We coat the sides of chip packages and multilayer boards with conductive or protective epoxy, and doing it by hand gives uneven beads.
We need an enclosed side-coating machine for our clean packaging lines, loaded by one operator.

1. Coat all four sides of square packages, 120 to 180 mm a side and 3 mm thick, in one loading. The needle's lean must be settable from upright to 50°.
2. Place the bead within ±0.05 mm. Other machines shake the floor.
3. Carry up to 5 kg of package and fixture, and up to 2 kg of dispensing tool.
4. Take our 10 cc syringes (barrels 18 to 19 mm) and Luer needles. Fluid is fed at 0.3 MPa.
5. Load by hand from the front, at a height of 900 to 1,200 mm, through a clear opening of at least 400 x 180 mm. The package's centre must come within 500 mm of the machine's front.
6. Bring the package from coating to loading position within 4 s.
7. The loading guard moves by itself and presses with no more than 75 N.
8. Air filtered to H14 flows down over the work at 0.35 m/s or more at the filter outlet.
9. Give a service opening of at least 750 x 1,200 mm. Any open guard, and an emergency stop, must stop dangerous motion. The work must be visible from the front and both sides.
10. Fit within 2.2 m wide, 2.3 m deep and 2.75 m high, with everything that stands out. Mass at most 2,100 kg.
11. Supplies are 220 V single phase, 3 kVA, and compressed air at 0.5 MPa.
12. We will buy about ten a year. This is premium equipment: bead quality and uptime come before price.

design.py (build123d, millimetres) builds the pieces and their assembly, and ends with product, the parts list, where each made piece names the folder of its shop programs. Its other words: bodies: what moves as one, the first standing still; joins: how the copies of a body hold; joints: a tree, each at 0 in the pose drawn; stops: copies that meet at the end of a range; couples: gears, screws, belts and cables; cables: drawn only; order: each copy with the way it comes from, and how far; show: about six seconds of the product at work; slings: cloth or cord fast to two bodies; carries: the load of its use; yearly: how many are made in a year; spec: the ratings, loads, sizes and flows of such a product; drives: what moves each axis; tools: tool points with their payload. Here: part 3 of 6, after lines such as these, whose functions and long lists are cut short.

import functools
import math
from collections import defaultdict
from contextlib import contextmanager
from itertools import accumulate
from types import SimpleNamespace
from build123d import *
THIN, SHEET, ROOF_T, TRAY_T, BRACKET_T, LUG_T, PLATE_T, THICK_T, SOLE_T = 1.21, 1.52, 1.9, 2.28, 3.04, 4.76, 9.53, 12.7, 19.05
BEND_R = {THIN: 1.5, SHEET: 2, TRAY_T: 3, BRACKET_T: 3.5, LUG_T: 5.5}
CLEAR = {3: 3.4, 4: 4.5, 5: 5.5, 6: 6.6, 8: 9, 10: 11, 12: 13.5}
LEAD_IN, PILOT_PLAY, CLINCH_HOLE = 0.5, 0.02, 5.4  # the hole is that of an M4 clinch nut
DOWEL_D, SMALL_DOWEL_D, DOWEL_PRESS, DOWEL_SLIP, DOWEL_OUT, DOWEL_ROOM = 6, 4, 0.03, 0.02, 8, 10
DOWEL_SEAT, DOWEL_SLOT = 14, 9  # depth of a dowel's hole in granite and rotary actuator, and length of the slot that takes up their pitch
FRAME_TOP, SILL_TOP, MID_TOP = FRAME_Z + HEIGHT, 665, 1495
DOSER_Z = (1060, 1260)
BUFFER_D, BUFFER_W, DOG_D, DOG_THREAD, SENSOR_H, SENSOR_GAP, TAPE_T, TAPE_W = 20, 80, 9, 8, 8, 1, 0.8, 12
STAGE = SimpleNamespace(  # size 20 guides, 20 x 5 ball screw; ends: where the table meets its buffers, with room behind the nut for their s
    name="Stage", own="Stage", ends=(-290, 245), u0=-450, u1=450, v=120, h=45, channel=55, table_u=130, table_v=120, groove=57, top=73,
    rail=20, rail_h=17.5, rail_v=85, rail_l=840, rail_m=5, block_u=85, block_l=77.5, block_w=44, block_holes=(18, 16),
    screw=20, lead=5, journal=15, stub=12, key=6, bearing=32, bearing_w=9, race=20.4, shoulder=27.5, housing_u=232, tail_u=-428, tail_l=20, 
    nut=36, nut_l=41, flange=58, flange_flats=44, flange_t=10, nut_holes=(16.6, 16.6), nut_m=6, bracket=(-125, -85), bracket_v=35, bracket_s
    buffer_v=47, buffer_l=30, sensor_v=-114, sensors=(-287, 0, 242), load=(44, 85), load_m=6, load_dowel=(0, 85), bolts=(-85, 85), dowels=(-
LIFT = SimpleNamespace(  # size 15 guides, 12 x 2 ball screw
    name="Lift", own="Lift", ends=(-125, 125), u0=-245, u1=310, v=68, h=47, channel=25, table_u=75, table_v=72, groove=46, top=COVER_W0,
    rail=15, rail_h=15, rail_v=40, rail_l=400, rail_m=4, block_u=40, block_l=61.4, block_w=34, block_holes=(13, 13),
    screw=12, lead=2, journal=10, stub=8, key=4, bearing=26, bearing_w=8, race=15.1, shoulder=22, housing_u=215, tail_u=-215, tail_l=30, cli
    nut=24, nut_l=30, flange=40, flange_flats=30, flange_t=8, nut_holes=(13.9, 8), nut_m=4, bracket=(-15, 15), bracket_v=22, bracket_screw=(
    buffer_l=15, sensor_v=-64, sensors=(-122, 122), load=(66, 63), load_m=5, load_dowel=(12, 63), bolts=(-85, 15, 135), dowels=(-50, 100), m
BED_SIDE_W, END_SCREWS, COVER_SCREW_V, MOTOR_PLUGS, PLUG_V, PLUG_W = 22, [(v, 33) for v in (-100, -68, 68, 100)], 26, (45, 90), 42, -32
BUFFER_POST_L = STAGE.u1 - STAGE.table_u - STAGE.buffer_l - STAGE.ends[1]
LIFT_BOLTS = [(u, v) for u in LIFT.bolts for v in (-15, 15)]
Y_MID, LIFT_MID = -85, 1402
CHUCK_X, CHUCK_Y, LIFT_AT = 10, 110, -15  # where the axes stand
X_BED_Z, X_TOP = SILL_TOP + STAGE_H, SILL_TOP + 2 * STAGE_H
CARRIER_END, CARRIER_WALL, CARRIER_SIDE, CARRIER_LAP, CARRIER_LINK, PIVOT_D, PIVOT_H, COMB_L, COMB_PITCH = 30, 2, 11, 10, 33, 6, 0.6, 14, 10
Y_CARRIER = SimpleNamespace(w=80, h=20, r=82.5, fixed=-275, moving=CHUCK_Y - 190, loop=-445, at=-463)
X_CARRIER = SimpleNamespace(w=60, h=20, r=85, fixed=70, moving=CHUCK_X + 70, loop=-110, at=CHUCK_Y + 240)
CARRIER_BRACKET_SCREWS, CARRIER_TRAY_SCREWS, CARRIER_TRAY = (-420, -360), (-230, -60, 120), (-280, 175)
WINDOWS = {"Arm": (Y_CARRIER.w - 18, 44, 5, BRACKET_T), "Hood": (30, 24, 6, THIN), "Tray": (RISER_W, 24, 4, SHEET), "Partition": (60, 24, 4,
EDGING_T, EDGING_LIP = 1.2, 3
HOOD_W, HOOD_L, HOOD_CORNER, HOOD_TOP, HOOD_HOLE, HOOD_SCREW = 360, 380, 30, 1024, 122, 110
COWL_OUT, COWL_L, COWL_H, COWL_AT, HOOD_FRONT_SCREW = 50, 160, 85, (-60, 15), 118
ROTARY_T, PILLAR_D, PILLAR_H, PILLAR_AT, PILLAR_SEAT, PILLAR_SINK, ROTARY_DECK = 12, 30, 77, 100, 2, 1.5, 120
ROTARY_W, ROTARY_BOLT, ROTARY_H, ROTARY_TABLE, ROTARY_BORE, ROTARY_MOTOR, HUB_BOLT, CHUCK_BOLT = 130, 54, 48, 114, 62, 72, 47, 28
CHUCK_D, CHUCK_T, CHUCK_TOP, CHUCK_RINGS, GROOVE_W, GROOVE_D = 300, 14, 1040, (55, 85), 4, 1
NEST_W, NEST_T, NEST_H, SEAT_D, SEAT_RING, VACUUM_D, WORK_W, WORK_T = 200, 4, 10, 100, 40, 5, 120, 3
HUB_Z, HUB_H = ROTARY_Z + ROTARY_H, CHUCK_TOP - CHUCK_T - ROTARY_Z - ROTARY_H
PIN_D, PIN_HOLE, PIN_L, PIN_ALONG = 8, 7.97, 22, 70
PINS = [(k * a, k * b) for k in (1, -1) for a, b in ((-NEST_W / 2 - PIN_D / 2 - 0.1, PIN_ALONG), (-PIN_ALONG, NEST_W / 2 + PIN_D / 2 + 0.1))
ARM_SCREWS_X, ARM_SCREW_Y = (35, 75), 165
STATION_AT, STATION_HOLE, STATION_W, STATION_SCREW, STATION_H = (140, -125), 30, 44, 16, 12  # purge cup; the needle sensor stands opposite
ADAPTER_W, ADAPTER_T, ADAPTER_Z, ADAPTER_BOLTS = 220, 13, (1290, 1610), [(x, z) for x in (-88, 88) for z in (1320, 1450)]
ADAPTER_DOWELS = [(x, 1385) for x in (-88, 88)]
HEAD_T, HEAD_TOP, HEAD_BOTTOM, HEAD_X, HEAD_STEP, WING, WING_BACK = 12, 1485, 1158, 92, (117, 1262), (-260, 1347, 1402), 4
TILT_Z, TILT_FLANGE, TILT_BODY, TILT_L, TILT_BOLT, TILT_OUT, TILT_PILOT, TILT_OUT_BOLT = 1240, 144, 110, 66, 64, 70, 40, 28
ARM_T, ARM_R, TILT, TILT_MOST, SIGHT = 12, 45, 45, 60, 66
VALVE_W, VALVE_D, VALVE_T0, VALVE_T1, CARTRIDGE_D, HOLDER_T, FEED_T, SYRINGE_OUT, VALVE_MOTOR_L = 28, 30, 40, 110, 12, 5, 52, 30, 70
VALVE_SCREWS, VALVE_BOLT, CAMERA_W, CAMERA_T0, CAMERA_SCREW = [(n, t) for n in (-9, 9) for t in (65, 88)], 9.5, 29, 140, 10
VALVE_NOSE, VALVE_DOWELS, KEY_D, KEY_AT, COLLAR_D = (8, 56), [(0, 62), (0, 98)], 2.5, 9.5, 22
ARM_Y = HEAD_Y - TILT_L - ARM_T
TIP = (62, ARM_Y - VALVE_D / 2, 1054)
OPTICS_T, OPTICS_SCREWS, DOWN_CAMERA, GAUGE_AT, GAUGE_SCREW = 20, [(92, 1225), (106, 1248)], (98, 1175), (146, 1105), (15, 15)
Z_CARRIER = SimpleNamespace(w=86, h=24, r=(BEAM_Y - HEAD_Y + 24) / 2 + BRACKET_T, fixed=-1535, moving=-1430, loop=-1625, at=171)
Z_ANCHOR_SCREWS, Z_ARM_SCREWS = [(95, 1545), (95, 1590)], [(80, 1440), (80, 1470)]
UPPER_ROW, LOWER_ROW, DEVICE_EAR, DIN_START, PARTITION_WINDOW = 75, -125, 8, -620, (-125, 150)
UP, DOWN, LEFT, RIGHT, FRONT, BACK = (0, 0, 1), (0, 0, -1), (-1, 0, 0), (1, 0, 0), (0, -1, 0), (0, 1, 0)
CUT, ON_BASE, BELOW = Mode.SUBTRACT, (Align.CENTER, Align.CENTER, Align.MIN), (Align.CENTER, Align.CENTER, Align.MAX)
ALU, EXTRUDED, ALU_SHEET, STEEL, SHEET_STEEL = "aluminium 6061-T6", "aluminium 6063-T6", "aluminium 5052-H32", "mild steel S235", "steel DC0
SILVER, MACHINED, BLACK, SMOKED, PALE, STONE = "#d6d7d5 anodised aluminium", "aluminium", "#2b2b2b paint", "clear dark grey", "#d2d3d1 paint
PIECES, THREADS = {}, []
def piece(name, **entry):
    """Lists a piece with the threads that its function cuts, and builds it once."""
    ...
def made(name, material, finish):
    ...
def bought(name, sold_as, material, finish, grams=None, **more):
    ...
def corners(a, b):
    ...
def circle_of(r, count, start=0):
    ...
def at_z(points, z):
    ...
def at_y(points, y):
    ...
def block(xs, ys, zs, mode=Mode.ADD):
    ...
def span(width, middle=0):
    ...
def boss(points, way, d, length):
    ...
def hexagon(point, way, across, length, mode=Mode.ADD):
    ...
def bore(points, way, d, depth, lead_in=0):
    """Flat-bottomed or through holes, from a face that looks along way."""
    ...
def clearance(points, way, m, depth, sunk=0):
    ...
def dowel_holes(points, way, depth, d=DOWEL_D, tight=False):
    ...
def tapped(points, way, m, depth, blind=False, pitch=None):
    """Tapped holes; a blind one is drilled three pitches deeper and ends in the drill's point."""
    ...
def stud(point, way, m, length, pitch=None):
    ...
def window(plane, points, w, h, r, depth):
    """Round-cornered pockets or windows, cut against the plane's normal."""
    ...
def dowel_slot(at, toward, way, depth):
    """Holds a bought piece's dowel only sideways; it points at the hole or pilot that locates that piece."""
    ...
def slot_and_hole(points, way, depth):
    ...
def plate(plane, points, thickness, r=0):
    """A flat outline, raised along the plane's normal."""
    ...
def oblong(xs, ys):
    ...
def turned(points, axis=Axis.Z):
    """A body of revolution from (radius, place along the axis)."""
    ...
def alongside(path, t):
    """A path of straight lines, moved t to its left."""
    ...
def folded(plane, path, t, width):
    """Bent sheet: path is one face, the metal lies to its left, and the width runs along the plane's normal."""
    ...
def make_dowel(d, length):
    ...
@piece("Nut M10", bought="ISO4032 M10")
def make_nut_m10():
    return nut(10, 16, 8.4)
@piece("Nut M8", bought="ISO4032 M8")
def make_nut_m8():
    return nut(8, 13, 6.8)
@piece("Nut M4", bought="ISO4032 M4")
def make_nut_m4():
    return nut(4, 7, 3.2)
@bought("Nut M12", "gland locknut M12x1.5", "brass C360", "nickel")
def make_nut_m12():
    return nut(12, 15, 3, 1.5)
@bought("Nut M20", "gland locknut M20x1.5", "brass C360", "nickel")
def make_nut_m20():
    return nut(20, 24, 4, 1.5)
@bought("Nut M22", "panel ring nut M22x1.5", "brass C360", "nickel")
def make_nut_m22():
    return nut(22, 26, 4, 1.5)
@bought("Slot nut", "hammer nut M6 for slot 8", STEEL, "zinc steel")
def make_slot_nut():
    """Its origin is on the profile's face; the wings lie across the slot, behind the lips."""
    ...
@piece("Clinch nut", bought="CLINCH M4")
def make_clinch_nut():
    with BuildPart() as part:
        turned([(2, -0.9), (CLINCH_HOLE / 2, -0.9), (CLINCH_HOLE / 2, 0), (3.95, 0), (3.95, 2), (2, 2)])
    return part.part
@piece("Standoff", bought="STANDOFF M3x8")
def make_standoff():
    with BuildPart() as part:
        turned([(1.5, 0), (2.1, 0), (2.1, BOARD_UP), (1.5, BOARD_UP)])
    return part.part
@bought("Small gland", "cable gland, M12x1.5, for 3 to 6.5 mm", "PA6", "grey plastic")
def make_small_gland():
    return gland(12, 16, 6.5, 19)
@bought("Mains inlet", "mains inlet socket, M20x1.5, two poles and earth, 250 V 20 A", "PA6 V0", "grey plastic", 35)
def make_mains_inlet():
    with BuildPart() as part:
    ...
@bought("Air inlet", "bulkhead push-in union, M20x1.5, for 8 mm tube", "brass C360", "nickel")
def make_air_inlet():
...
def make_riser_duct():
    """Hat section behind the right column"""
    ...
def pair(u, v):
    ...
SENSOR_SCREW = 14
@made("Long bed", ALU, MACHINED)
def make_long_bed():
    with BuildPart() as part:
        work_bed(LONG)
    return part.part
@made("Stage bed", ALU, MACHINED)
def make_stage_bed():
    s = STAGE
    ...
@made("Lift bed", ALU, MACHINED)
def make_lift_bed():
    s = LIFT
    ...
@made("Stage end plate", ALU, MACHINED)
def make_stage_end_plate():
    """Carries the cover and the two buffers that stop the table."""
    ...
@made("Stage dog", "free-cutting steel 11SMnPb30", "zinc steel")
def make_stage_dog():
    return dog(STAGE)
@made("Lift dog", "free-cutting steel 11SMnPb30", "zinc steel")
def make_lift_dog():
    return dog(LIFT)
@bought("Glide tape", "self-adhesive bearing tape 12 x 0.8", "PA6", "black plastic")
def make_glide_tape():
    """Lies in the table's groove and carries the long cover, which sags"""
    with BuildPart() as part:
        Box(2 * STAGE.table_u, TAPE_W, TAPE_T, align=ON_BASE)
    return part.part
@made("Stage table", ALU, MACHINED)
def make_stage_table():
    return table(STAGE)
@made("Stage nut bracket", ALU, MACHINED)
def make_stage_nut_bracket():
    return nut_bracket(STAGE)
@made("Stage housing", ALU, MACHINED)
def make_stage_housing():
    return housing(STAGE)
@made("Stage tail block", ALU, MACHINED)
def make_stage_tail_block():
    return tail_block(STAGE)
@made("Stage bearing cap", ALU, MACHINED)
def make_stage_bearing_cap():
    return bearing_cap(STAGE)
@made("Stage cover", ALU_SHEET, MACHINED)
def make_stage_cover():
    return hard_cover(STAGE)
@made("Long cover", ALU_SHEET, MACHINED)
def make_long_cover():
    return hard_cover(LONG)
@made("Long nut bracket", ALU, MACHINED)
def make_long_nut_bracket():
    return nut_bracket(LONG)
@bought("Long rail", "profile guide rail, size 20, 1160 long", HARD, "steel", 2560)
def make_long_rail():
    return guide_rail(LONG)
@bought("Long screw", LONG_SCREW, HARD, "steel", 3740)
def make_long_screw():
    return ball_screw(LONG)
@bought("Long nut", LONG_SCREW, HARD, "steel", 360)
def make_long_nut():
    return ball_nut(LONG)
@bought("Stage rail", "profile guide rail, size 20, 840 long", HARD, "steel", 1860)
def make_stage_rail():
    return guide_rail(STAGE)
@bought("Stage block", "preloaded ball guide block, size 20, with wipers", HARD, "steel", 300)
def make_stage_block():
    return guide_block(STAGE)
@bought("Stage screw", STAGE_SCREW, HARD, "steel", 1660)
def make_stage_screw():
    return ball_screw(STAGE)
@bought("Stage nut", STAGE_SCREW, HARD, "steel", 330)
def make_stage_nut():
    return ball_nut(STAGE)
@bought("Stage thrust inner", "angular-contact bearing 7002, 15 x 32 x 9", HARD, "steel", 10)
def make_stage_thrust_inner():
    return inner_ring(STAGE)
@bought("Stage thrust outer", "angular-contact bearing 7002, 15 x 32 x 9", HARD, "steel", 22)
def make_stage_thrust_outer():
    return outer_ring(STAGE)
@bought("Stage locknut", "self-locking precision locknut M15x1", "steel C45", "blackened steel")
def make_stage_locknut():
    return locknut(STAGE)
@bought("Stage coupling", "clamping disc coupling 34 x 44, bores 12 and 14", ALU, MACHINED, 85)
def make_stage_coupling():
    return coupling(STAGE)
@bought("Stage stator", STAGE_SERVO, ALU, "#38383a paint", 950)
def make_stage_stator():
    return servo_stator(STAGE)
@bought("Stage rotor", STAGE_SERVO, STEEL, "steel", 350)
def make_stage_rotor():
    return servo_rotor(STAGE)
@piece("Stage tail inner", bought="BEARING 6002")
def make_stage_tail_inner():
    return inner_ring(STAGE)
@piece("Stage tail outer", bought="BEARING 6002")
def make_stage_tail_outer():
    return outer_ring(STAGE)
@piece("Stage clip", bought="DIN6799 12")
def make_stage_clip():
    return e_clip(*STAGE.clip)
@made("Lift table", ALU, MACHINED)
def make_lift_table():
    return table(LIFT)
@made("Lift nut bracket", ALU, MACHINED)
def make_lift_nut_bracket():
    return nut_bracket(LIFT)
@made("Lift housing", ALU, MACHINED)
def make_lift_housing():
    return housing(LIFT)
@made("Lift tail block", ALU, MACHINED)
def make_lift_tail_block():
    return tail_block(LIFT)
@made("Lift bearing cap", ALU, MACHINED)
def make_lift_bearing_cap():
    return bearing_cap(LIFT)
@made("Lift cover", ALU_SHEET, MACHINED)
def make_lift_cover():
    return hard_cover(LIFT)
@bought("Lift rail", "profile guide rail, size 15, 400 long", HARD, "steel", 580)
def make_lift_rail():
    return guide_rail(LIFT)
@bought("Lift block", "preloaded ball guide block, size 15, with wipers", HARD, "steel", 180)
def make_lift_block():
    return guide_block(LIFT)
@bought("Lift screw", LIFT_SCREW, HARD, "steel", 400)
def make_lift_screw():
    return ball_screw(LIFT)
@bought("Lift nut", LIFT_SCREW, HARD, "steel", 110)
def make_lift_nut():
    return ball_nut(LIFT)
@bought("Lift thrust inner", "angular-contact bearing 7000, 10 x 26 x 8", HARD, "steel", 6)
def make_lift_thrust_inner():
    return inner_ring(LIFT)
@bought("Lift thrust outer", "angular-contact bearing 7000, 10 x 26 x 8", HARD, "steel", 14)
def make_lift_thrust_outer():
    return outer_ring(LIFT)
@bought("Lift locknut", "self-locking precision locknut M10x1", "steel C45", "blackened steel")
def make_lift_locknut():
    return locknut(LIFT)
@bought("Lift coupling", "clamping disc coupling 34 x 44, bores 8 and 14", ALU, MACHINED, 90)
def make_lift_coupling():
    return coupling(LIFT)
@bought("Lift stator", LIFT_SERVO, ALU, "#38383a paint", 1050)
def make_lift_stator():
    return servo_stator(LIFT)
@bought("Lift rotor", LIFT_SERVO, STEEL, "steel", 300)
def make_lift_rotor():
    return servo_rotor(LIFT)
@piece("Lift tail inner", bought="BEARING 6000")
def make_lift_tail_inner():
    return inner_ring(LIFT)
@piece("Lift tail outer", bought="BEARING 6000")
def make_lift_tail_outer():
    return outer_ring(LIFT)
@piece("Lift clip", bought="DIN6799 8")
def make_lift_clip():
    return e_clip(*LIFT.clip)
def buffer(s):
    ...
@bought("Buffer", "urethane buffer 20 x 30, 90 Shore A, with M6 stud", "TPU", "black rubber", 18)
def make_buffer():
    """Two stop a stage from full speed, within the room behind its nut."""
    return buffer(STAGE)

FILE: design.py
@bought("Buffer post", "hexagon spacer M6 x 45, male and female, 10 across flats", STEEL, "zinc steel", 28)
def make_buffer_post():
    """Sets the buffers at a stage's motor end forward, so that the hood's cowl stops short of the column and Y's nut short of its bearing cap"""
    with BuildPart() as part:
        hexagon((0, 0, 0), UP, 10, BUFFER_POST_L)
        stud((0, 0, 0), DOWN, 6, 9)
        tapped([(0, 0, BUFFER_POST_L)], UP, 6, 12, blind=True)
    return part.part


@bought("Lift buffer", "urethane buffer 20 x 15, 90 Shore A, with M6 stud", "TPU", "black rubber", 12)
def make_lift_buffer():
    return buffer(LIFT)


@bought("Limit sensor", "shielded flat inductive sensor 8 x 8 x 23, 24 V PNP, range 2 mm", "PBT-GF30", "black plastic", 8)
def make_limit_sensor():
    """Flush type to IEC 60947-5-2: it sees the dog above it, and not the guide blocks that pass beside it"""
    with BuildPart() as part:
        block((-8, SENSOR_SCREW - 4), span(8), (0, SENSOR_H))
        block((0, SENSOR_SCREW + 4), span(8), (0, 3))
        clearance([(SENSOR_SCREW, 0, 3)], UP, 3, 3)
    return part.part


# ---------------------------------------------------------------- cable carriers

def carrier(c):
    """An energy chain: the fixed run on z = 0, the loop toward -x, the moving run above."""
    count = round(math.pi * c.r / CARRIER_LINK)
    loop = [Vector(c.loop - x, c.r - z) for z, x in circle_of(c.r, 2 * count)[:count + 1]]
    path = [Vector(c.fixed - CARRIER_END, 0), *loop, Vector(c.moving - CARRIER_END, 2 * c.r)]
    pins = [Pos(c.loop + k * CARRIER_LINK, 0, z) for z, end in ((0, c.fixed), (2 * c.r, c.moving))
            for k in range(1, int((end - CARRIER_END - 2 * CARRIER_LAP - c.loop) / CARRIER_LINK) + 1)]
    pins += [Location((c.loop, 0, c.r), (0, -180 * k / count, 0)) * Pos(0, 0, c.r) for k in range(count + 1)]
    with BuildPart() as part:
        for wall, mode in ((0, Mode.ADD), (CARRIER_WALL, CUT)):
            with BuildSketch(Plane.XZ):
                Polygon(*[(p.X, p.Y) for p in alongside(path, wall - c.h / 2) + alongside(path, c.h / 2 - wall)[::-1]], align=None)
            extrude(amount=c.w / 2 - wall, both=True, mode=mode)
        with Locations(*[pin * Pos(0, 0, z) for pin in pins for z in span(c.h)]):  # seams between the lids
            Box(4, c.w + 1, CARRIER_WALL, mode=CUT)
        with Locations(*[pin * Pos(0, y, 0) for pin in pins for y in span(c.w)]):  # and between the side plates
            Box(1.5, 1.6, c.h, mode=CUT)
        with Locations(*[pin * Pos(PIVOT_D + 2, y, 0) * Rot(90, 0, 0) for pin in pins for y in span(c.w)]):
            Cylinder(PIVOT_D / 2 + 1, 1.6, mode=CUT)
        bore([(end - CARRIER_END - CARRIER_LAP / 2, c.w / 2, z) for z, end in ((0, c.fixed), (2 * c.r, c.moving))], BACK, PIVOT_D + 0.1, c.w)
    return part.part


def carrier_end(c):
    """Open on top, so that leads are laid in with their plugs on, and tied to the comb at its mouth, x = 0. The last link snaps over its pivots."""
    floor, inner = 2 * CARRIER_WALL - c.h / 2, c.w - 2 * CARRIER_SIDE
    with BuildPart() as part:
        block((-CARRIER_END, 0), span(c.w), span(c.h))
        block((-CARRIER_END - CARRIER_LAP, 0), span(c.w - 2 * CARRIER_WALL), span(c.h - 2 * CARRIER_WALL))
        block((-CARRIER_END - CARRIER_LAP, 0), span(inner), (floor, c.h / 2), CUT)
        for k in (-1, 1):
            boss([(-CARRIER_END - CARRIER_LAP / 2, k * (c.w / 2 - CARRIER_WALL), 0)], (0, k, 0), PIVOT_D, PIVOT_H)
        with Locations((COMB_L / 2, 0, floor - CARRIER_WALL / 2)):
            with GridLocations(0, COMB_PITCH, 1, inner // COMB_PITCH + 1):
                Box(COMB_L, COMB_PITCH / 2, CARRIER_WALL)
        clearance([(-CARRIER_END / 2, y, c.h / 2) for y in span(c.w - CARRIER_SIDE)], UP, 4, c.h)
    return part.part


@bought("Y carrier", "energy chain 80 x 20, pitch 33, with snap-open lids", "PA6", "#3a3a3c plastic")
def make_y_carrier():
    return carrier(Y_CARRIER)


@bought("X carrier", "energy chain 60 x 20, pitch 33, with snap-open lids", "PA6", "#77777a plastic")
def make_x_carrier():
    return carrier(X_CARRIER)


@bought("Z carrier", "energy chain 86 x 24, pitch 33, with snap-open lids", "PA6", "#77777a plastic")
def make_z_carrier():
    return carrier(Z_CARRIER)


@bought("Y carrier end", "open end bracket with tie comb for an energy chain 80 x 20", "PA6", "#3a3a3c plastic")
def make_y_carrier_end():
    return carrier_end(Y_CARRIER)


@bought("X carrier end", "open end bracket with tie comb for an energy chain 60 x 20", "PA6", "#77777a plastic")
def make_x_carrier_end():
    return carrier_end(X_CARRIER)


@bought("Z carrier end", "open end bracket with tie comb for an energy chain 86 x 24", "PA6", "#77777a plastic")
def make_z_carrier_end():
    return carrier_end(Z_CARRIER)


Y_ARM_Z = SILL_TOP + 2 * Y_CARRIER.r
X_TRAY_Z = X_BED_Z + 5
X_ARM_Z = X_TRAY_Z + 2 * X_CARRIER.r
Y_ARM_NUTS = [(x, Y_CARRIER.moving - CARRIER_END / 2) for x in carrier_screws(Y_CARRIER)]
X_TRAY_NUTS, X_ARM_NUTS = ([(end - CARRIER_END / 2, y) for y in carrier_screws(X_CARRIER)] for end in (X_CARRIER.fixed, X_CARRIER.moving))
Z_ANCHOR_NUTS, Z_ARM_NUTS = ([(x, CARRIER_END / 2 - end) for x in carrier_screws(Z_CARRIER)] for end in (Z_CARRIER.fixed, Z_CARRIER.moving))
Y_ARM_WINDOW = (Y_CARRIER.at, Y_CARRIER.moving + 34)

@made("Y carrier arm", SHEET_STEEL, "zinc steel")
def make_y_carrier_arm():
    """Takes the moving end of the Y carrier on the front of the X bed; its cables drop through the window."""
    c, y = Y_CARRIER, CHUCK_Y - STAGE.v
    left = c.at - c.w / 2 - 5
    with BuildPart() as part:
        folded(Plane.YZ.offset(left), [(y, X_BED_Z + 5), (y, Y_ARM_Z), (c.moving - CARRIER_END, Y_ARM_Z)], BRACKET_T, CARRIER_BRACKET_SCREWS[1] + 12 - left)
        clearance([(x, y, X_BED_Z + BED_SIDE_W) for x in CARRIER_BRACKET_SCREWS], BACK, 6, BRACKET_T)
        bore(at_z(Y_ARM_NUTS, Y_ARM_Z), UP, CLINCH_HOLE, BRACKET_T)
        window(Plane.XY.offset(Y_ARM_Z), [Y_ARM_WINDOW], *WINDOWS["Arm"])
    return part.part


@made("X carrier tray", SHEET_STEEL, "zinc steel")
def make_x_carrier_tray():
    """Behind the X bed"""
    c, y, z = X_CARRIER, CHUCK_Y + STAGE.v, X_TRAY_Z - TRAY_T
    with BuildPart() as part:
        folded(Plane.YZ.offset(CARRIER_TRAY[0]), [(y, z + 32), (y, z), (c.at + c.w / 2 + 10, z), (c.at + c.w / 2 + 10, z + 16)], TRAY_T, CARRIER_TRAY[1] - CARRIER_TRAY[0])
        clearance([(x, y, X_BED_Z + BED_SIDE_W) for x in CARRIER_TRAY_SCREWS], FRONT, 6, TRAY_T)
        bore(at_z(X_TRAY_NUTS, X_TRAY_Z), UP, CLINCH_HOLE, TRAY_T)
    return part.part


@made("X carrier arm", SHEET_STEEL, "zinc steel")
def make_x_carrier_arm():
    """From under the rotary base up to the moving end of the X carrier"""
    c, y = X_CARRIER, CHUCK_Y + HOOD_L / 2 + 8
    with BuildPart() as part:
        path = [(c.at + c.w / 2 + 5, X_ARM_Z), (y, X_ARM_Z), (y, X_TOP), (CHUCK_Y + ARM_SCREW_Y - 12, X_TOP)]
        folded(Plane.YZ.offset(CHUCK_X + ARM_SCREWS_X[0] - 12), path, BRACKET_T, ARM_SCREWS_X[1] - ARM_SCREWS_X[0] + 24)
        clearance([(CHUCK_X + x, CHUCK_Y + ARM_SCREW_Y, X_TOP) for x in ARM_SCREWS_X], UP, 6, BRACKET_T)
        bore(at_z(X_ARM_NUTS, X_ARM_Z), UP, CLINCH_HOLE, BRACKET_T)
    return part.part


def z_carrier_plate(screws, nuts):
    """A flat plate between an end of the lift's carrier and the plate that carries it; its back is y = 0."""
    c, zs = Z_CARRIER, [z for x, z in screws]
    with BuildPart() as part:
        plate(Plane.XZ, oblong((screws[0][0] - 10, c.at + c.w / 2 + 5), (min(zs) - 12, max(zs) + 12)), BRACKET_T, 3)
        clearance(at_y(screws, 0), BACK, 6, BRACKET_T)
        bore(at_y(nuts, 0), BACK, CLINCH_HOLE, BRACKET_T)
    return part.part


@made("Z carrier anchor", SHEET_STEEL, "zinc steel")
def make_z_carrier_anchor():
    return z_carrier_plate(Z_ANCHOR_SCREWS, Z_ANCHOR_NUTS)


@made("Z carrier arm", SHEET_STEEL, "zinc steel")
def make_z_carrier_arm():
    return z_carrier_plate(Z_ARM_SCREWS, Z_ARM_NUTS)


@functools.cache
def make_edging(name):
    w, h, r, t = WINDOWS[name]
    with BuildPart() as part:
        for z, grow, height in ((-t / 2 - EDGING_T, EDGING_LIP, EDGING_T), (-t / 2, 0, t), (t / 2, EDGING_LIP, EDGING_T)):
            plate(Plane.XY.offset(z), oblong(span(w + 2 * grow), span(h + 2 * grow)), height, r + grow)
        window(Plane.XY.offset(t / 2 + EDGING_T), [(0, 0)], w - 2 * EDGING_T, h - 2 * EDGING_T, r - EDGING_T, t + 2 * EDGING_T)
    return part.part


for name, entry in WINDOWS.items():
    PIECES[f"{name} edging"] = {"bought": f"edge protection strip for {entry[3]:.1f} mm sheet", "material": "rubber EPDM", "finish": "black rubber"}


# ---------------------------------------------------------------- rotary unit and chuck

PILLARS, ROTARY_BOLTS = corners(PILLAR_AT, PILLAR_AT), corners(ROTARY_BOLT, ROTARY_BOLT)
HUB_BOLTS, CHUCK_BOLTS = circle_of(HUB_BOLT, 6), circle_of(CHUCK_BOLT, 4, 45)
ROTARY_DOWELS, STATION_SCREWS = pair(0, ROTARY_BOLT), [(k * STATION_SCREW, k * STATION_SCREW) for k in (-1, 1)]
HOOD_SCREWS = [(HOOD_W / 2, y) for y in span(2 * HOOD_SCREW)]
HOOD_WINDOW = (128, X_ARM_Z + X_CARRIER.h / 2 - X_TOP)


def hood_outline(inset):
    """The right half of the cover's plan, from the front seam to the rear one."""
    x, y, c = HOOD_W / 2 - inset, HOOD_L / 2 - inset, HOOD_CORNER - inset * (2 - math.sqrt(2))
    return [(0.3, -y), (x - c, -y), (x, c - y), (x, y - c), (x - c, y), (0.3, y)]


@made("Rotary base", ALU, MACHINED)
def make_rotary_base():
    side = hood_outline(THIN)[1:-1]
    with BuildPart() as part:
        plate(Plane.XY, side + [(-x, y) for x, y in side[::-1]], ROTARY_T, 5)
        clearance(at_z(corners(*STAGE.load), ROTARY_T), UP, 6, ROTARY_T)
        dowel_holes(at_z(pair(*STAGE.load_dowel), ROTARY_T), UP, ROTARY_T, tight=True)
        bore(at_z(PILLARS, ROTARY_T), UP, PILLAR_D, PILLAR_SEAT)
        tapped(at_z(PILLARS, ROTARY_T - PILLAR_SEAT), UP, 8, ROTARY_T - PILLAR_SEAT)
        tapped([(x, ARM_SCREW_Y, ROTARY_T) for x in ARM_SCREWS_X], UP, 6, ROTARY_T)
        for k in (-1, 1):
            tapped([(k * (x - THIN), y, ROTARY_T / 2) for x, y in HOOD_SCREWS], (k, 0, 0), 4, 9, blind=True)
        tapped([(x, THIN - HOOD_L / 2, ROTARY_T / 2) for x in span(2 * HOOD_FRONT_SCREW)], FRONT, 4, 9, blind=True)
    return part.part


@made("Pillar", ALU, MACHINED)
def make_pillar():
    r = PILLAR_D / 2 - PILOT_PLAY
    with BuildPart() as part:
        turned([(0, 0), (r - LEAD_IN, 0), (r, LEAD_IN), (r, PILLAR_H - LEAD_IN), (r - LEAD_IN, PILLAR_H), (0, PILLAR_H)])
        bore([(0, 0, PILLAR_H)], UP, CLEAR[8], PILLAR_H)
    return part.part


@made("Rotary deck", ALU, MACHINED)
def make_rotary_deck():
    with BuildPart() as part:
        plate(Plane.XY, oblong(span(2 * ROTARY_DECK), span(2 * ROTARY_DECK)), ROTARY_T, 15)
        window(Plane.XY.offset(ROTARY_T), [(ROTARY_MOTOR / 2 + 1, 0)], ROTARY_MOTOR + 76, 70, 8, ROTARY_T)
        clearance(at_z(PILLARS, ROTARY_T), UP, 8, ROTARY_T, PILLAR_SINK)
        bore(at_z(PILLARS, 0), DOWN, PILLAR_D, PILLAR_SEAT)
        slot_and_hole(at_z(ROTARY_DOWELS, ROTARY_T), UP, ROTARY_T)
        tapped(at_z(ROTARY_BOLTS, ROTARY_T), UP, 8, ROTARY_T)
    return part.part


ROTARY = "hollow rotary actuator, frame 130, 18:1, cross-roller table, closed-loop stepper 24 V with absolute encoder"
ROTARY_FOOT, ROTARY_PLUG_Z = 18, -57


@bought("Rotary case", ROTARY, ALU, "dark grey paint", 2100)
def make_rotary_case():
    with BuildPart() as part:
        plate(Plane.XY, oblong(span(ROTARY_W), span(ROTARY_W)), ROTARY_FOOT, 6)
        boss([(0, 0, 0)], UP, ROTARY_W - 2, ROTARY_H - 6)
        plate(Plane.XY, oblong((0, ROTARY_MOTOR + 34), span(68)), ROTARY_H - 14, 8)
        plate(Plane.XY.offset(-75), oblong(span(60, ROTARY_MOTOR), span(60)), 75, 6)
        block((ROTARY_MOTOR, ROTARY_MOTOR + 34), span(44), span(16, ROTARY_PLUG_Z))
        bore([(0, 0, ROTARY_H)], UP, 80.1, ROTARY_H)
        bore([(0, 0, 30)], UP, 100.1, 14)
        clearance(at_z(ROTARY_BOLTS, ROTARY_FOOT), UP, 8, ROTARY_FOOT)
        dowel_holes(at_z(ROTARY_DOWELS, 0), DOWN, DOWEL_SEAT)
    return part.part


@bought("Rotary table", ROTARY, STEEL, "steel", 900)
def make_rotary_table():
    r, top = ROTARY_BORE / 2, ROTARY_H
    with BuildPart() as part:
        turned([(r, 2), (40, 2), (40, 16.05), (50, 16.05), (50, 29.95), (40, 29.95), (40, top - 5.9), (ROTARY_TABLE / 2, top - 5.9), (ROTARY_TABLE / 2, top), (r, top)])
        tapped(at_z(HUB_BOLTS, top), UP, 5, 5.9)
    return part.part


SEAL_GROOVE, SEAL_DEPTH, SPIGOT_D, HUB_PILOT, HUB_SPIGOT, SWIVEL_L, SWIVEL_THREAD = (17.4, 22.6), 1.5, 16, 4, 6, 24, 9


@made("Chuck hub", ALU, MACHINED)
def make_chuck_hub():
    """Piloted in the table's bore and in the chuck; the vacuum passes through its middle."""
    r, pilot, spigot, c, top = ROTARY_TABLE / 2, ROTARY_BORE / 2 - PILOT_PLAY, SPIGOT_D / 2 - PILOT_PLAY, LEAD_IN, HUB_H + HUB_SPIGOT
    with BuildPart() as part:
        turned([(0, -HUB_PILOT), (pilot - c, -HUB_PILOT), (pilot, c - HUB_PILOT), (pilot, 0), (r - c, 0), (r, c), (r, HUB_H - c), (r - c, HUB_H),
                (spigot, HUB_H), (spigot, top - c), (spigot - c, top), (0, top)])
        bore([(0, 0, top)], UP, VACUUM_D, top + HUB_PILOT)
        with BuildSketch(Plane.XY.offset(HUB_H)):  # groove for an O-ring 18 x 2
            Circle(SEAL_GROOVE[1] / 2)
            Circle(SEAL_GROOVE[0] / 2, mode=CUT)
        extrude(amount=-SEAL_DEPTH, mode=CUT)
        tapped([(0, 0, -HUB_PILOT)], DOWN, 6, SWIVEL_THREAD)
        clearance(at_z(HUB_BOLTS, HUB_H), UP, 5, HUB_H, HUB_H - 15)
        tapped(at_z(CHUCK_BOLTS, HUB_H), UP, 5, 11, blind=True)
    return part.part


@piece("Chuck seal", bought="ORING 18x2")
def make_chuck_seal():
    with BuildPart() as part:
        Torus(10, 1)
    return part.part


@bought("Vacuum swivel", "rotary push-in fitting M6 for 6 mm tube", "brass C360", "nickel", 18)
def make_vacuum_swivel():
    with BuildPart() as part:
        stud((0, 0, 0), UP, 6, 6)
        hexagon((0, 0, 0), DOWN, 14, 8)
        boss([(0, 0, 0)], DOWN, 12, SWIVEL_L)
        bore([(0, 0, 6)], UP, 3, SWIVEL_L + 6)
    return part.part


def vacuum_grooves(top, rings):
    """Rings, and a cross that joins them to the hole in the middle"""
    with BuildSketch(Plane.XY.offset(top)) as grooves:
        for r in rings[::-1]:
            Circle(r + GROOVE_W / 2)
            Circle(r - GROOVE_W / 2, mode=CUT)
        Rectangle(2 * rings[-1], GROOVE_W)
        Rectangle(GROOVE_W, 2 * rings[-1])
    extrude(grooves.sketch, -GROOVE_D, mode=CUT)


@made("Chuck", ALU, MACHINED)
def make_chuck():
    with BuildPart() as part:
        Cylinder(CHUCK_D / 2, CHUCK_T, align=ON_BASE)
        vacuum_grooves(CHUCK_T, CHUCK_RINGS)
        bore([(0, 0, CHUCK_T)], UP, SPIGOT_D, CHUCK_T)
        clearance(at_z(CHUCK_BOLTS, CHUCK_T), UP, 5, CHUCK_T, 6)
        bore(at_z(PINS, CHUCK_T), UP, PIN_HOLE, CHUCK_T)
    return part.part


@piece("Locating pin", bought=f"ISO2338 {PIN_D}x{PIN_L}")
def make_locating_pin():
    return make_dowel(PIN_D, PIN_L)


@made("Nest", ALU, MACHINED)
def make_nest():
    """Change part between the chuck's pins. The work overhangs its seat, so that every edge is free for the needle"""
    with BuildPart() as part:
        plate(Plane.XY, oblong(span(NEST_W), span(NEST_W)), NEST_T, 10)
        boss([(0, 0, 0)], UP, SEAT_D, NEST_H)
        vacuum_grooves(NEST_H, [SEAT_RING])
        bore([(0, 0, NEST_H)], UP, VACUUM_D, NEST_H)
    return part.part


@bought("Work panel", "multilayer package 120 x 120 x 3, the work piece", "FR4", "#2f6b45 plastic", 80, prop=True)
def make_work_panel():
    with BuildPart() as part:
        Box(WORK_W, WORK_W, WORK_T, align=ON_BASE)
    return part.part


def hood(right):
    """The left half stands turned about, with its front at +y."""
    with BuildPart() as part:
        folded(Plane.XY, hood_outline(0), THIN, HOOD_TOP - X_TOP)
        clearance(at_z(HOOD_SCREWS, ROTARY_T / 2), RIGHT, 4, THIN)
        clearance([(HOOD_FRONT_SCREW, -HOOD_L / 2 if right else HOOD_L / 2, ROTARY_T / 2)], FRONT if right else BACK, 4, THIN)
        if right:
            window(Plane.XZ.offset(THIN - HOOD_L / 2), [HOOD_WINDOW], *WINDOWS["Hood"])
        else:
            window(Plane.YZ.offset(HOOD_W / 2), [(COWL_AT[0], COWL_AT[1] + COWL_H - 25)], COWL_L - 40, 20, 10, THIN)  # vent
    return part.part


@made("Left hood", ALU_SHEET, "#b4b4b1 paint")
def make_left_hood():
    return hood(False)


@made("Right hood", ALU_SHEET, "#b4b4b1 paint")
def make_right_hood():
    return hood(True)


@made("Cowl", ALU_SHEET, "#b4b4b1 paint")
def make_cowl():
    """The box on the hood's left side. Open below, it vents the rotary motor and keeps drips out. It is kept shallow enough to clear the column"""
    with BuildPart() as part:
        folded(Plane.XY, [(0, -COWL_L / 2), (COWL_OUT, -COWL_L / 2), (COWL_OUT, COWL_L / 2), (0, COWL_L / 2)], THIN, COWL_H)
    return part.part


@made("Cowl top", ALU_SHEET, "#b4b4b1 paint")
def make_cowl_top():
    with BuildPart() as part:
        plate(Plane.XY.offset(-THIN), oblong((0, COWL_OUT - THIN), span(COWL_L - 2 * THIN)), THIN, BEND_R[THIN])
    return part.part


@made("Hood top", ALU_SHEET, "#b4b4b1 paint")
def make_hood_top():
    with BuildPart() as part:
        plate(Plane.XY.offset(-THIN), hood_outline(THIN), THIN, BEND_R[THIN])
        bore([(0, 0, 0)], UP, HOOD_HOLE, THIN)
        bore([(*STATION_AT, 0)], UP, STATION_HOLE, THIN)
        bore([(STATION_AT[0] + x, STATION_AT[1] + y, 0) for x, y in STATION_SCREWS], UP, CLINCH_HOLE, THIN)
    return part.part


@bought("Needle sensor", "needle calibration sensor, two crossed light beams, 24 V PNP", ALU, "#b4b4b1 paint", 60)
def make_needle_sensor():
    """Finds the tip in x, y and z after a change of needle or valve; the down camera and the height gauge find its face"""
    with BuildPart() as part:
        plate(Plane.XY, oblong(span(STATION_W), span(STATION_W)), STATION_H, 5)
        bore([(0, 0, STATION_H)], UP, 16, STATION_H, 2)
        clearance(at_z(STATION_SCREWS, STATION_H), UP, 4, STATION_H, STATION_H - 4)
    return part.part


@bought("Purge cup", "purge cup with wiper lip, 28 x 25", "PP", "light grey plastic", 8)
def make_purge_cup():
    """The valve is primed into it, and the needle wiped on its lip"""
    with BuildPart() as part:
        plate(Plane.XY, oblong(span(STATION_W), span(STATION_W)), 2, 5)
        boss([(0, 0, 2)], DOWN, STATION_HOLE - 2, 25)
        bore([(0, 0, 2)], UP, STATION_HOLE - 5, 23)
        block((6, 7), span(STATION_HOLE - 4), (-3, 5))
        clearance(at_z(STATION_SCREWS, 2), UP, 4, 2)
    return part.part


# ---------------------------------------------------------------- head

def aimed(angle, y=TIP[1]):
    """A frame at the needle's tip whose z leans back to the left by angle."""
    return Location((TIP[0], y, TIP[2]), (0, -angle, 0))


VALVE_AT, SIGHT_AT = aimed(TILT), aimed(SIGHT, ARM_Y - CAMERA_W / 2)
CAMERA_L = 34
CAMERA_SCREWS = corners(CAMERA_SCREW, CAMERA_SCREW)
TILT_BOLTS, ARM_BOLTS = circle_of(TILT_BOLT, 6), circle_of(TILT_OUT_BOLT, 6)
TILT_DOWEL, ARM_DOWEL = (0, TILT_BOLT), (0, TILT_OUT_BOLT)
HEAD_DOWELS = [(v, LIFT_MID + LIFT_AT + u) for u, v in pair(*LIFT.load_dowel)]
HEAD_SCREWS = [(v, LIFT_MID + LIFT_AT + u) for u, v in corners(*LIFT.load)]
GAUGE_SCREWS = [(GAUGE_AT[0] + k * GAUGE_SCREW[0], GAUGE_AT[1] + k * GAUGE_SCREW[1]) for k in (-1, 1)]
DOWN_SCREWS = [(DOWN_CAMERA[0] + x, DOWN_CAMERA[1] + CAMERA_L / 2 + z) for x, z in CAMERA_SCREWS]


def on_arm(frame, points):
    """Places across and along a leaning frame, as x and z about the tilt axis."""
    return [(p.X, p.Z - TILT_Z) for p in ((frame * Pos(n, 0, t)).position for n, t in points)]


ARM_VALVE_SCREWS, ARM_VALVE_DOWELS = on_arm(VALVE_AT, VALVE_SCREWS), on_arm(VALVE_AT, VALVE_DOWELS)
ARM_CAMERA_SCREWS = on_arm(SIGHT_AT, [(n, CAMERA_T0 + CAMERA_L / 2 + t) for n, t in CAMERA_SCREWS])


@made("Lift adapter", ALU, MACHINED)
def make_lift_adapter():
    with BuildPart() as part:
        plate(Plane.XZ, oblong(span(ADAPTER_W), ADAPTER_Z), ADAPTER_T, 3)
        clearance(at_y(ADAPTER_BOLTS, 0), BACK, 8, ADAPTER_T)
        clearance([(v, 0, LIFT_MID + u) for u, v in LIFT_BOLTS], BACK, 6, ADAPTER_T, 7)
        dowel_holes([(0, 0, LIFT_MID + u) for u in LIFT.dowels], BACK, ADAPTER_T)
        slot_and_hole(at_y(ADAPTER_DOWELS, 0), BACK, ADAPTER_T)
        tapped(at_y(Z_ANCHOR_SCREWS, 0), BACK, 6, ADAPTER_T)
    return part.part


@made("Head plate", ALU, MACHINED)
def make_head_plate():
    (step_x, step_z), (wing_x, wing_tip, wing_root) = HEAD_STEP, WING
    outline = [(wing_x, HEAD_BOTTOM), (step_x, HEAD_BOTTOM), (step_x, step_z), (HEAD_X, step_z + 25), (HEAD_X, HEAD_TOP), (-HEAD_X, HEAD_TOP), (-HEAD_X, wing_root), (wing_x, wing_tip)]
    with BuildPart() as part:
        plate(Plane.XZ.offset(-HEAD_T), outline, HEAD_T, 7)
        block((wing_x, -HEAD_X), (0, WING_BACK), (HEAD_BOTTOM, HEAD_TOP), CUT)
        clearance(at_y(HEAD_SCREWS, 0), FRONT, 5, HEAD_T, 6)
        dowel_holes(at_y(HEAD_DOWELS, 0), FRONT, HEAD_T, tight=True)
        dowel_slot((0, 0, TILT_Z + TILT_DOWEL[1]), (0, 0, TILT_Z), FRONT, HEAD_T)
        bore([(0, 0, TILT_Z)], FRONT, TILT_PILOT, HEAD_T, LEAD_IN)
        tapped([(x, 0, TILT_Z + z) for x, z in TILT_BOLTS], FRONT, 5, HEAD_T)
        tapped(at_y(OPTICS_SCREWS, 0), FRONT, 5, HEAD_T)
        tapped(at_y(Z_ARM_SCREWS, 0), FRONT, 6, HEAD_T)
        tapped([(x, 0, z) for x in span(106) for z in (1360, 1380, 1408, 1436)] + [(0, 0, 1465)], FRONT, 6, HEAD_T)  # for further tools
        tapped([(-190, WING_BACK, 1325)], FRONT, 6, HEAD_T - WING_BACK)
    return part.part


TILT_UNIT = "strain wave servo actuator, 57 N m peak and 24 N m rated at its output, size 17, 100:1, 220 V 100 W, cross-roller bearing, lip seal, 24 V brake, absolute encoder"
TILT_FOOT, TILT_PLUG = 8, (TILT_BODY / 2 + 10, 35)


@bought("Tilt case", TILT_UNIT, ALU, "#8d8680 paint", 1850)
def make_tilt_case():
    """Stands on z = 0 with its output toward +z and its plugs toward +y."""
    with BuildPart() as part:
        turned([(0, -3), (TILT_PILOT / 2 - PILOT_PLAY, -3), (TILT_PILOT / 2 - PILOT_PLAY, 0), (TILT_FLANGE / 2, 0), (TILT_FLANGE / 2, TILT_FOOT), (TILT_BODY / 2, TILT_FOOT),
                (TILT_BODY / 2, TILT_L - 6), (TILT_BODY / 2 - 3, TILT_L - 3), (0, TILT_L - 3)])
        block(span(44), (0, TILT_PLUG[0]), span(20, TILT_PLUG[1]))
        bore([(0, 0, TILT_L)], UP, TILT_OUT + 0.1, 30)
        bore([(0, 0, TILT_L - 12)], UP, TILT_OUT + 14.1, 12)
        clearance(at_z(TILT_BOLTS, TILT_FOOT), UP, 5, TILT_FOOT)
        dowel_holes([(*TILT_DOWEL, TILT_FOOT)], UP, TILT_FOOT)
        for z in (16, 32, 48):  # the heads of three sunk screws in its side
            bore([(*circle_of(TILT_BODY / 2, 1, 125)[0], z)], (*circle_of(1, 1, 125)[0], 0), 6, 2)
    return part.part


@bought("Tilt output", TILT_UNIT, STEEL, "steel", 650)
def make_tilt_output():
    r, pilot = TILT_OUT / 2, TILT_PILOT / 2 - PILOT_PLAY
    with BuildPart() as part:
        turned([(10, TILT_L - 29), (r, TILT_L - 29), (r, TILT_L - 23.95), (r + 7, TILT_L - 23.95), (r + 7, TILT_L - 12.05), (r, TILT_L - 12.05), (r, TILT_L),
                (pilot, TILT_L), (pilot, TILT_L + 4), (pilot - LEAD_IN, TILT_L + 4 + LEAD_IN), (10, TILT_L + 4 + LEAD_IN)])
        tapped(at_z(ARM_BOLTS, TILT_L), UP, 4, 11)
        dowel_holes([(*ARM_DOWEL, TILT_L)], UP, 6, SMALL_DOWEL_D)
    return part.part


@made("Tilt arm", ALU, MACHINED)
def make_tilt_arm():
    """One leg carries the valve, the other the side camera."""
    valve = on_arm(VALVE_AT, [(-17, 100), (-17, 55), (17, 55)])
    camera = on_arm(SIGHT_AT, [(18, CAMERA_T0 + CAMERA_L + 3), (-18, CAMERA_T0 + CAMERA_L + 3), (-18, CAMERA_T0 - 3), (22, CAMERA_T0 - 3)])
    with BuildPart() as part:
        with BuildSketch(Plane.XZ.offset(-ARM_T)) as outline:
            Polygon((ARM_R, 7), (-ARM_R + 6, 25), *camera, *valve, align=None)
            fillet(outline.vertices(), 6)
            Circle(ARM_R + 1)
        extrude(amount=ARM_T)
        bore([(0, 0, 0)], FRONT, TILT_PILOT, ARM_T)
        clearance(at_y(ARM_BOLTS, 0), FRONT, 4, ARM_T, 5)
        clearance(at_y(ARM_VALVE_SCREWS, 0), FRONT, 4, ARM_T)
        dowel_holes(at_y([ARM_DOWEL] + ARM_VALVE_DOWELS, 0), FRONT, ARM_T, SMALL_DOWEL_D, tight=True)
        clearance(at_y(ARM_CAMERA_SCREWS, 0), FRONT, 3, ARM_T)
    return part.part


VALVE_BOLTS, GRUB_T, COUPLING_T, AUGER_D = corners(VALVE_BOLT, VALVE_BOLT), 76, (88, 104), 3
COUPLING_SCREWS = (COUPLING_T[0] + 4, COUPLING_T[1] - 4)
FEED_NOSE, FEED_SEAT, FEED_SEAL_T = 4.2, 4.4, 0.8  # the elbow's nose squeezes an O-ring 2 x 1 onto the cartridge's inlet
MOTOR_T, SYRINGE_T, SYRINGE_D = VALVE_T1 + HOLDER_T, (FEED_T + 8, 165), 18.4


@made("Valve body", ALU, MACHINED)
def make_valve_body():
    """Takes the auger cartridge from below and its motor from above; z runs back from the needle's tip. Its nose is bevelled out of the side camera's view."""
    side = [(VALVE_NOSE[0], VALVE_T0), (VALVE_W / 2, VALVE_NOSE[1]), (VALVE_W / 2, VALVE_T1)]
    with BuildPart() as part:
        plate(Plane.XZ.offset(-VALVE_D / 2), side + [(-n, t) for n, t in side[::-1]], VALVE_D)
        bore([(0, 0, VALVE_T0)], DOWN, CARTRIDGE_D, VALVE_T1 - VALVE_T0, LEAD_IN)
        dowel_holes([(0, -KEY_AT, VALVE_T0)], DOWN, 6, KEY_D)  # the cartridge's key
        dowel_holes(at_y(VALVE_DOWELS, VALVE_D / 2), BACK, 6, SMALL_DOWEL_D)
        tapped(at_z(VALVE_BOLTS, VALVE_T1), UP, 3, 9, blind=True)
        tapped(at_y(VALVE_SCREWS, VALVE_D / 2), BACK, 4, 10, blind=True)
        tapped([(0, -VALVE_D / 2, FEED_T)], FRONT, 5, VALVE_D / 2 - 3)
        tapped([(0, -VALVE_D / 2, GRUB_T)], FRONT, 4, VALVE_D / 2 - 3)
        bore([(0, -VALVE_D / 2, t) for t in COUPLING_SCREWS], FRONT, 4.5, VALVE_D / 2)  # key holes for the coupling
    return part.part


@made("Syringe holder", ALU, MACHINED)
def make_syringe_holder():
    with BuildPart() as part:
        plate(Plane.XY.offset(VALVE_T1), oblong(span(VALVE_W), (-SYRINGE_OUT - VALVE_W / 2, VALVE_D / 2)), HOLDER_T, 3)
        bore([(0, 0, MOTOR_T)], UP, CARTRIDGE_D, HOLDER_T)
        bore([(0, -SYRINGE_OUT, MOTOR_T)], UP, COLLAR_D, HOLDER_T)
        clearance(at_z(VALVE_BOLTS, MOTOR_T), UP, 3, HOLDER_T)
    return part.part


@bought("Syringe collar", "flanged rubber bush 22 x 17.6 x 5, for barrels of 18 to 19.1 mm", "rubber EPDM", "black rubber")
def make_syringe_collar():
    r, bore_r = COLLAR_D / 2, 17.6 / 2
    with BuildPart() as part:
        turned([(bore_r, -HOLDER_T), (r, -HOLDER_T), (r, 0), (r + 1.5, 0), (r + 1.5, 1.5), (bore_r + 1, 1.5), (bore_r, 0)])
    return part.part


def grub_screw(m, length):
    with BuildPart() as part:
        turned([(0, -length), (0.385 * m, -length), (m / 2, 0.12 * m - length), (m / 2, 0), (0, 0)])
        hexagon((0, 0, 0), DOWN, m / 2, m / 2, CUT)
    return part.part


@piece("Grub screw", bought="ISO4026 M4x8")
def make_grub_screw():
    return grub_screw(4, 8)


@piece("Coupling screw", bought="ISO4026 M3x3")
def make_coupling_screw():
    return grub_screw(3, 3)


CARTRIDGE = "auger cartridge, 3 mm, with key pin, shaft seal and Luer outlet"


@bought("Cartridge", CARTRIDGE, "stainless steel 316", "stainless steel", 38)
def make_cartridge():
    r = CARTRIDGE_D / 2 - 0.01
    with BuildPart() as part:
        turned([(0.6, 18), (2, 18), (2, 26), (4, 26), (4, VALVE_T0 - 4), (7.5, VALVE_T0 - 4), (7.5, VALVE_T0), (r, VALVE_T0), (r, 84), (AUGER_D / 2 + 0.02, 84),
                (AUGER_D / 2 + 0.02, 74.02), (3.02, 74.02), (3.02, 69.98), (AUGER_D / 2 + 0.02, 69.98), (AUGER_D / 2 + 0.02, 30), (0.6, 28)])
        block(span(6), (-KEY_AT - 3, -r), (VALVE_T0 - 4, VALVE_T0))
        boss([(0, -KEY_AT, VALVE_T0)], UP, KEY_D - 0.02, 4)
        bore([(0, -r, FEED_T)], FRONT, 2, r)
        bore([(0, -r, FEED_T)], FRONT, FEED_NOSE + 0.1, r - FEED_SEAT)
    return part.part


@bought("Auger", CARTRIDGE, "stainless steel 420", "steel", 4)
def make_auger():
    r = AUGER_D / 2
    with BuildPart() as part:
        turned([(0, 31), (0.9, 31), (0.9, FEED_T + 3), (r, FEED_T + 3), (r, 70), (3, 70), (3, 74), (r, 74), (r, COUPLING_T[0] + 7), (0, COUPLING_T[0] + 7)])
    return part.part


@bought("Auger coupling", "beam coupling 10 x 16, bores 3 and 3", ALU, MACHINED, 3)
def make_auger_coupling():
    with BuildPart() as part:
        turned(oblong((AUGER_D / 2, 5), COUPLING_T))
        tapped([(0, -5, t) for t in COUPLING_SCREWS], FRONT, 3, 5)
    return part.part


AUGER_MOTOR = "DC servo gear motor 20 mm, 24 V 6 W, 19:1, 0.1 N m, with encoder"


@bought("Auger motor", AUGER_MOTOR, STEEL, "#9a9a9c paint", 85)
def make_auger_motor():
    with BuildPart() as part:
        plate(Plane.XY.offset(MOTOR_T), oblong(span(26), span(26)), 3, 2)
        boss([(0, 0, MOTOR_T)], UP, 20, VALVE_MOTOR_L)
        boss([(0, 0, MOTOR_T)], DOWN, CARTRIDGE_D - 0.04, 3)
        bore([(0, 0, MOTOR_T - 3)], DOWN, AUGER_D + 0.04, 55)
        bore([(0, 0, MOTOR_T + 20)], DOWN, 12.2, 25)
        clearance(at_z(VALVE_BOLTS, MOTOR_T + 3), UP, 3, 3)
    return part.part


@bought("Auger rotor", AUGER_MOTOR, STEEL, "steel", 20)
def make_auger_rotor():
    with BuildPart() as part:
        boss([(0, 0, COUPLING_T[1] - 7)], UP, AUGER_D, 68)
        boss([(0, 0, MOTOR_T + 20.03)], UP, 12, 24.94)
    return part.part


@bought("Needle", "dispensing needle 21 gauge, Luer hub", "stainless steel 304", "stainless steel", 1)
def make_needle():
    with BuildPart() as part:
        turned([(0.25, 0), (0.4, 0), (0.4, 12), (2, 13), (3, 18), (3, 25), (2, 25), (2, 18), (0.25, 18)])
    return part.part


@bought("Feed elbow", "swivelling Luer-lock elbow with M5 stud and sealing nose", "stainless steel 316", "stainless steel", 12)
def make_feed_elbow():
    with BuildPart() as part:
        stud((0, -VALVE_D / 2, FEED_T), BACK, 5, VALVE_D / 2 - CARTRIDGE_D / 2)
        boss([(0, -FEED_SEAT - FEED_SEAL_T, FEED_T)], FRONT, FEED_NOSE, 2)
        block(span(10), (-SYRINGE_OUT - 5, -VALVE_D / 2), (FEED_T - 5, SYRINGE_T[0]))
        bore([(0, -FEED_SEAT, FEED_T)], BACK, 2, SYRINGE_OUT - FEED_SEAT + 1)
        bore([(0, -SYRINGE_OUT, SYRINGE_T[0])], UP, 4, 9)
    return part.part


@piece("Feed seal", bought="ORING 2x1", material="rubber EPDM")
def make_feed_seal():
    with BuildPart() as part:
        Torus(1.5, 0.5)
    return part.part


@bought("Syringe", "syringe barrel 10 cc with Luer-lock nose and air adapter", "PP", "#3c3c40 plastic", 25)
def make_syringe():
    (t0, t1), r = SYRINGE_T, SYRINGE_D / 2
    with BuildPart() as part:
        turned([(1, t0 - 6), (2, t0 - 6), (2, t0), (4, t0), (4, t0 + 7), (r, t0 + 13), (r, t1 - 10), (r + 4, t1 - 10), (r + 4, t1 - 2), (4, t1 - 2), (4, t1 + 5),
                (1.2, t1 + 5), (1.2, t1 - 10), (r - 1.2, t1 - 10), (r - 1.2, t0 + 14), (1, t0 + 7)])
    return part.part


def camera(lens):
    """A C-mount camera on z = 0 with its lens below, as (radius, z) points; its tapped side looks along +y."""
    with BuildPart() as part:
        Box(CAMERA_W, CAMERA_W, CAMERA_L, align=ON_BASE)
        chamfer(part.edges().filter_by(Axis.Z), 1.5)
        turned([(0, lens[0][1]), *lens, (0, 0)])
        boss([(0, 0, CAMERA_L)], UP, 12, 8)
        tapped([(x, CAMERA_W / 2, CAMERA_L / 2 + z) for x, z in CAMERA_SCREWS], BACK, 3, 5)
    return part.part


@bought("Side camera", "machine vision camera, 24 V 3 W, with telecentric C-mount lens, working distance 65", ALU, "#48484a paint", 210)
def make_side_camera():
    return camera([(7, -75), (8, -74), (8, -45), (11, -40), (11, -10), (13.5, -10), (13.5, 0)])


@bought("Down camera", "machine vision camera, 24 V 3 W, with C-mount lens and ring light", ALU, "#48484a paint", 260)
def make_down_camera():
    return camera([(6, -93), (14, -84), (21, -80), (21, -62), (12, -62), (12, -30), (14, -30), (14, 0)])


GAUGE_T, GAUGE_H = 25, 44


@bought("Height gauge", "laser displacement sensor, 24 V, 30 mm stand-off", "PBT-GF30", "black plastic", 70)
def make_height_gauge():
    with BuildPart() as part:
        plate(Plane.XZ, oblong(span(GAUGE_H), span(GAUGE_H)), GAUGE_T, 3)
        block(span(24), (-19, -6), (-GAUGE_H / 2, 1 - GAUGE_H / 2), CUT)
        clearance([(x - GAUGE_AT[0], -GAUGE_T, z - GAUGE_AT[1]) for x, z in GAUGE_SCREWS], FRONT, 3, GAUGE_T)
    return part.part


@made("Optics bracket", ALU, MACHINED)
def make_optics_bracket():
    (x, z), half, left, camera_z = GAUGE_AT, GAUGE_H / 2, TILT_FLANGE / 2 + 6, DOWN_CAMERA[1] - 3
    outline = [(left, HEAD_STEP[1] - 4), (left, camera_z), (x - half - 6, camera_z), (x - half, z - half), (x + half, z - half), (x + half, z + half), (HEAD_STEP[0], 1215), (HEAD_STEP[0], HEAD_STEP[1] - 4)]
    with BuildPart() as part:
        plate(Plane.XZ, outline, OPTICS_T, 6)
        clearance(at_y(OPTICS_SCREWS, 0), BACK, 5, OPTICS_T)
        clearance(at_y(DOWN_SCREWS, 0), BACK, 3, OPTICS_T, 8)
        tapped(at_y(GAUGE_SCREWS, 0), BACK, 3, OPTICS_T)
    return part.part

# ---------------------------------------------------------------- controls

# Units that are screwed to the tray by two ears: what they are, width, depth, height, grams, and their places in the upper row
DEVICES = {
    "Servo drive": ("servo drive 400 W, 220 V, 2.8 A rated, 8.4 A peak, 24 V logic, fieldbus, safe torque off", 50, 150, 150, 1000, (-580, -505, -430)),
    "Tilt drive": ("servo drive 100 W, 220 V, 0.9 A rated, 3.2 A peak, 24 V logic, fieldbus, safe torque off", 45, 150, 150, 800, (-355,)),
    "Rotary drive": ("closed-loop stepper drive, 24 V 3.7 A, fieldbus, safe torque off", 35, 100, 120, 350, (-285,)),
    "Computer": ("industrial PC with motion controller, I/O and two camera ports, 24 V 60 W", 220, 150, 70, 2400, (-120,)),
    "Valve drive": ("auger valve controller, 24 V 1 A, with enable input", 70, 130, 60, 450, (60,)),
    "Light drive": ("camera light controller, 24 V 1 A", 60, 110, 45, 250, (160,)),
    "Line filter": ("mains filter 250 V 16 A", 55, 100, 45, 500, (-670,)),
    "Valve island": ("valve island 24 V 2 W: spring-return 5/2 hatch valve with a throttle and a regulator in each port, and vacuum ejector with switch", 70, 110, 60, 520, (400,)),
    "Dump valve": ("safety exhaust valve 3/2 with soft start, 24 V 2 W, vents when off", 45, 80, 70, 330, (520,)),
    "Regulator": ("air filter regulator 0.5 MPa with pressure switch", 50, 70, 130, 420, (620,)),
}
# Units on the top-hat rail: what they are, width, height and grams; and their row between the two end stops
MODULES = {
    "Breaker": ("circuit breaker with 30 mA residual-current trip, type B, two poles, 250 V 16 A", 54, 72, 330),
    "Terminals": ("terminal strip, 12 ways, 250 V 24 A, with earth terminals and three fuse terminals of 4 A", 62, 48, 160),
    "Contactor": ("contactor, three poles, 25 A, coil 24 V, mirror contacts", 45, 86, 360),
    "Safety relay": ("two-channel safety relay 24 V with manual reset", 23, 112, 190),
    "Guard relay": ("two-channel safety relay 24 V with automatic reset", 23, 112, 190),
    "Edge relay": ("safety relay 24 V for a pressure-sensitive edge", 23, 112, 190),
    "Power supply": ("power supply 220 V to 24 V 20 A, with four electronic fuses of 6 A", 86, 128, 1500),
}
DIN_ROW = ["Breaker", "Terminals", "Contactor", "Contactor", "Safety relay", "Guard relay", "Edge relay", "Power supply"]
DIN_W, DIN_H, END_STOP, END_STOP_H = 35, 7.5, 12, 14
DIN_EDGES = list(accumulate((MODULES[name][1] for name in DIN_ROW), initial=DIN_START))
DIN_PLACES = [(a + b) / 2 for a, b in zip(DIN_EDGES, DIN_EDGES[1:])]
DIN_SCREWS = (DIN_EDGES[0] - END_STOP / 2, DIN_EDGES[-1] + END_STOP / 2)


def device(w, d, h):
    """A case with cooling ribs and a plug strip on top, on a foot with an ear at each end."""
    with BuildPart() as part:
        plate(Plane.XY, oblong(span(w), span(d + 4 * DEVICE_EAR)), 2, 3)
        block(span(w), span(d), (0, h - 8))
        block(span(16), span(d - 10), (0, h))
        for k in (-1, 0, 1):
            block(span(6, w / 2), span(d / 8, k * d / 4), (8, h), CUT)
        clearance([(0, y, 2) for y in span(d + 2 * DEVICE_EAR)], UP, 4, 2)
    return part.part


@functools.cache
def make_device(name):
    return device(*DEVICES[name][1:4])


@functools.cache
def make_module(name):
    """Its foot hooks under both lips of the top-hat rail."""
    w, h = MODULES[name][1:3]
    with BuildPart() as part:
        block(span(w), span(88), (2, 0.65 * h))
        block(span(w), span(46), (2, h))
        block(span(w), span(DIN_W), (DIN_H - 1, DIN_H), CUT)
        block(span(w), span(DIN_W - 4), (0, DIN_H), CUT)
    return part.part


for name, entry in DEVICES.items():
    PIECES[name] = {"bought": entry[0], "material": ALU, "finish": "dark grey paint", "grams": entry[4]}
for name, entry in MODULES.items():
    PIECES[name] = {"bought": entry[0], "material": "PA6 V0", "finish": "light grey plastic", "grams": entry[3]}


@bought("Doser", "electro-pneumatic syringe pressure controller, 24 V, 0 to 0.5 MPa, vents when off", ALU, STONE, 1100)
def make_doser():
    return device(120, DOSER_Z[1] - DOSER_Z[0], 48)


@bought("Top-hat rail", "top-hat rail 35 x 7.5, IEC 60715", SHEET_STEEL, "zinc steel")
def make_top_hat_rail():
    side = [(13.5, 0), (13.5, DIN_H - 1), (DIN_W / 2, DIN_H - 1), (DIN_W / 2, DIN_H), (12.5, DIN_H), (12.5, 1)]
    with BuildPart() as part:
        plate(Plane.YZ.offset(DIN_SCREWS[0] - END_STOP), side + [(-y, z) for y, z in side[::-1]], DIN_SCREWS[1] - DIN_SCREWS[0] + 2 * END_STOP)
        clearance([(x, 0, 1) for x in DIN_SCREWS], UP, 4, 1)
    return part.part
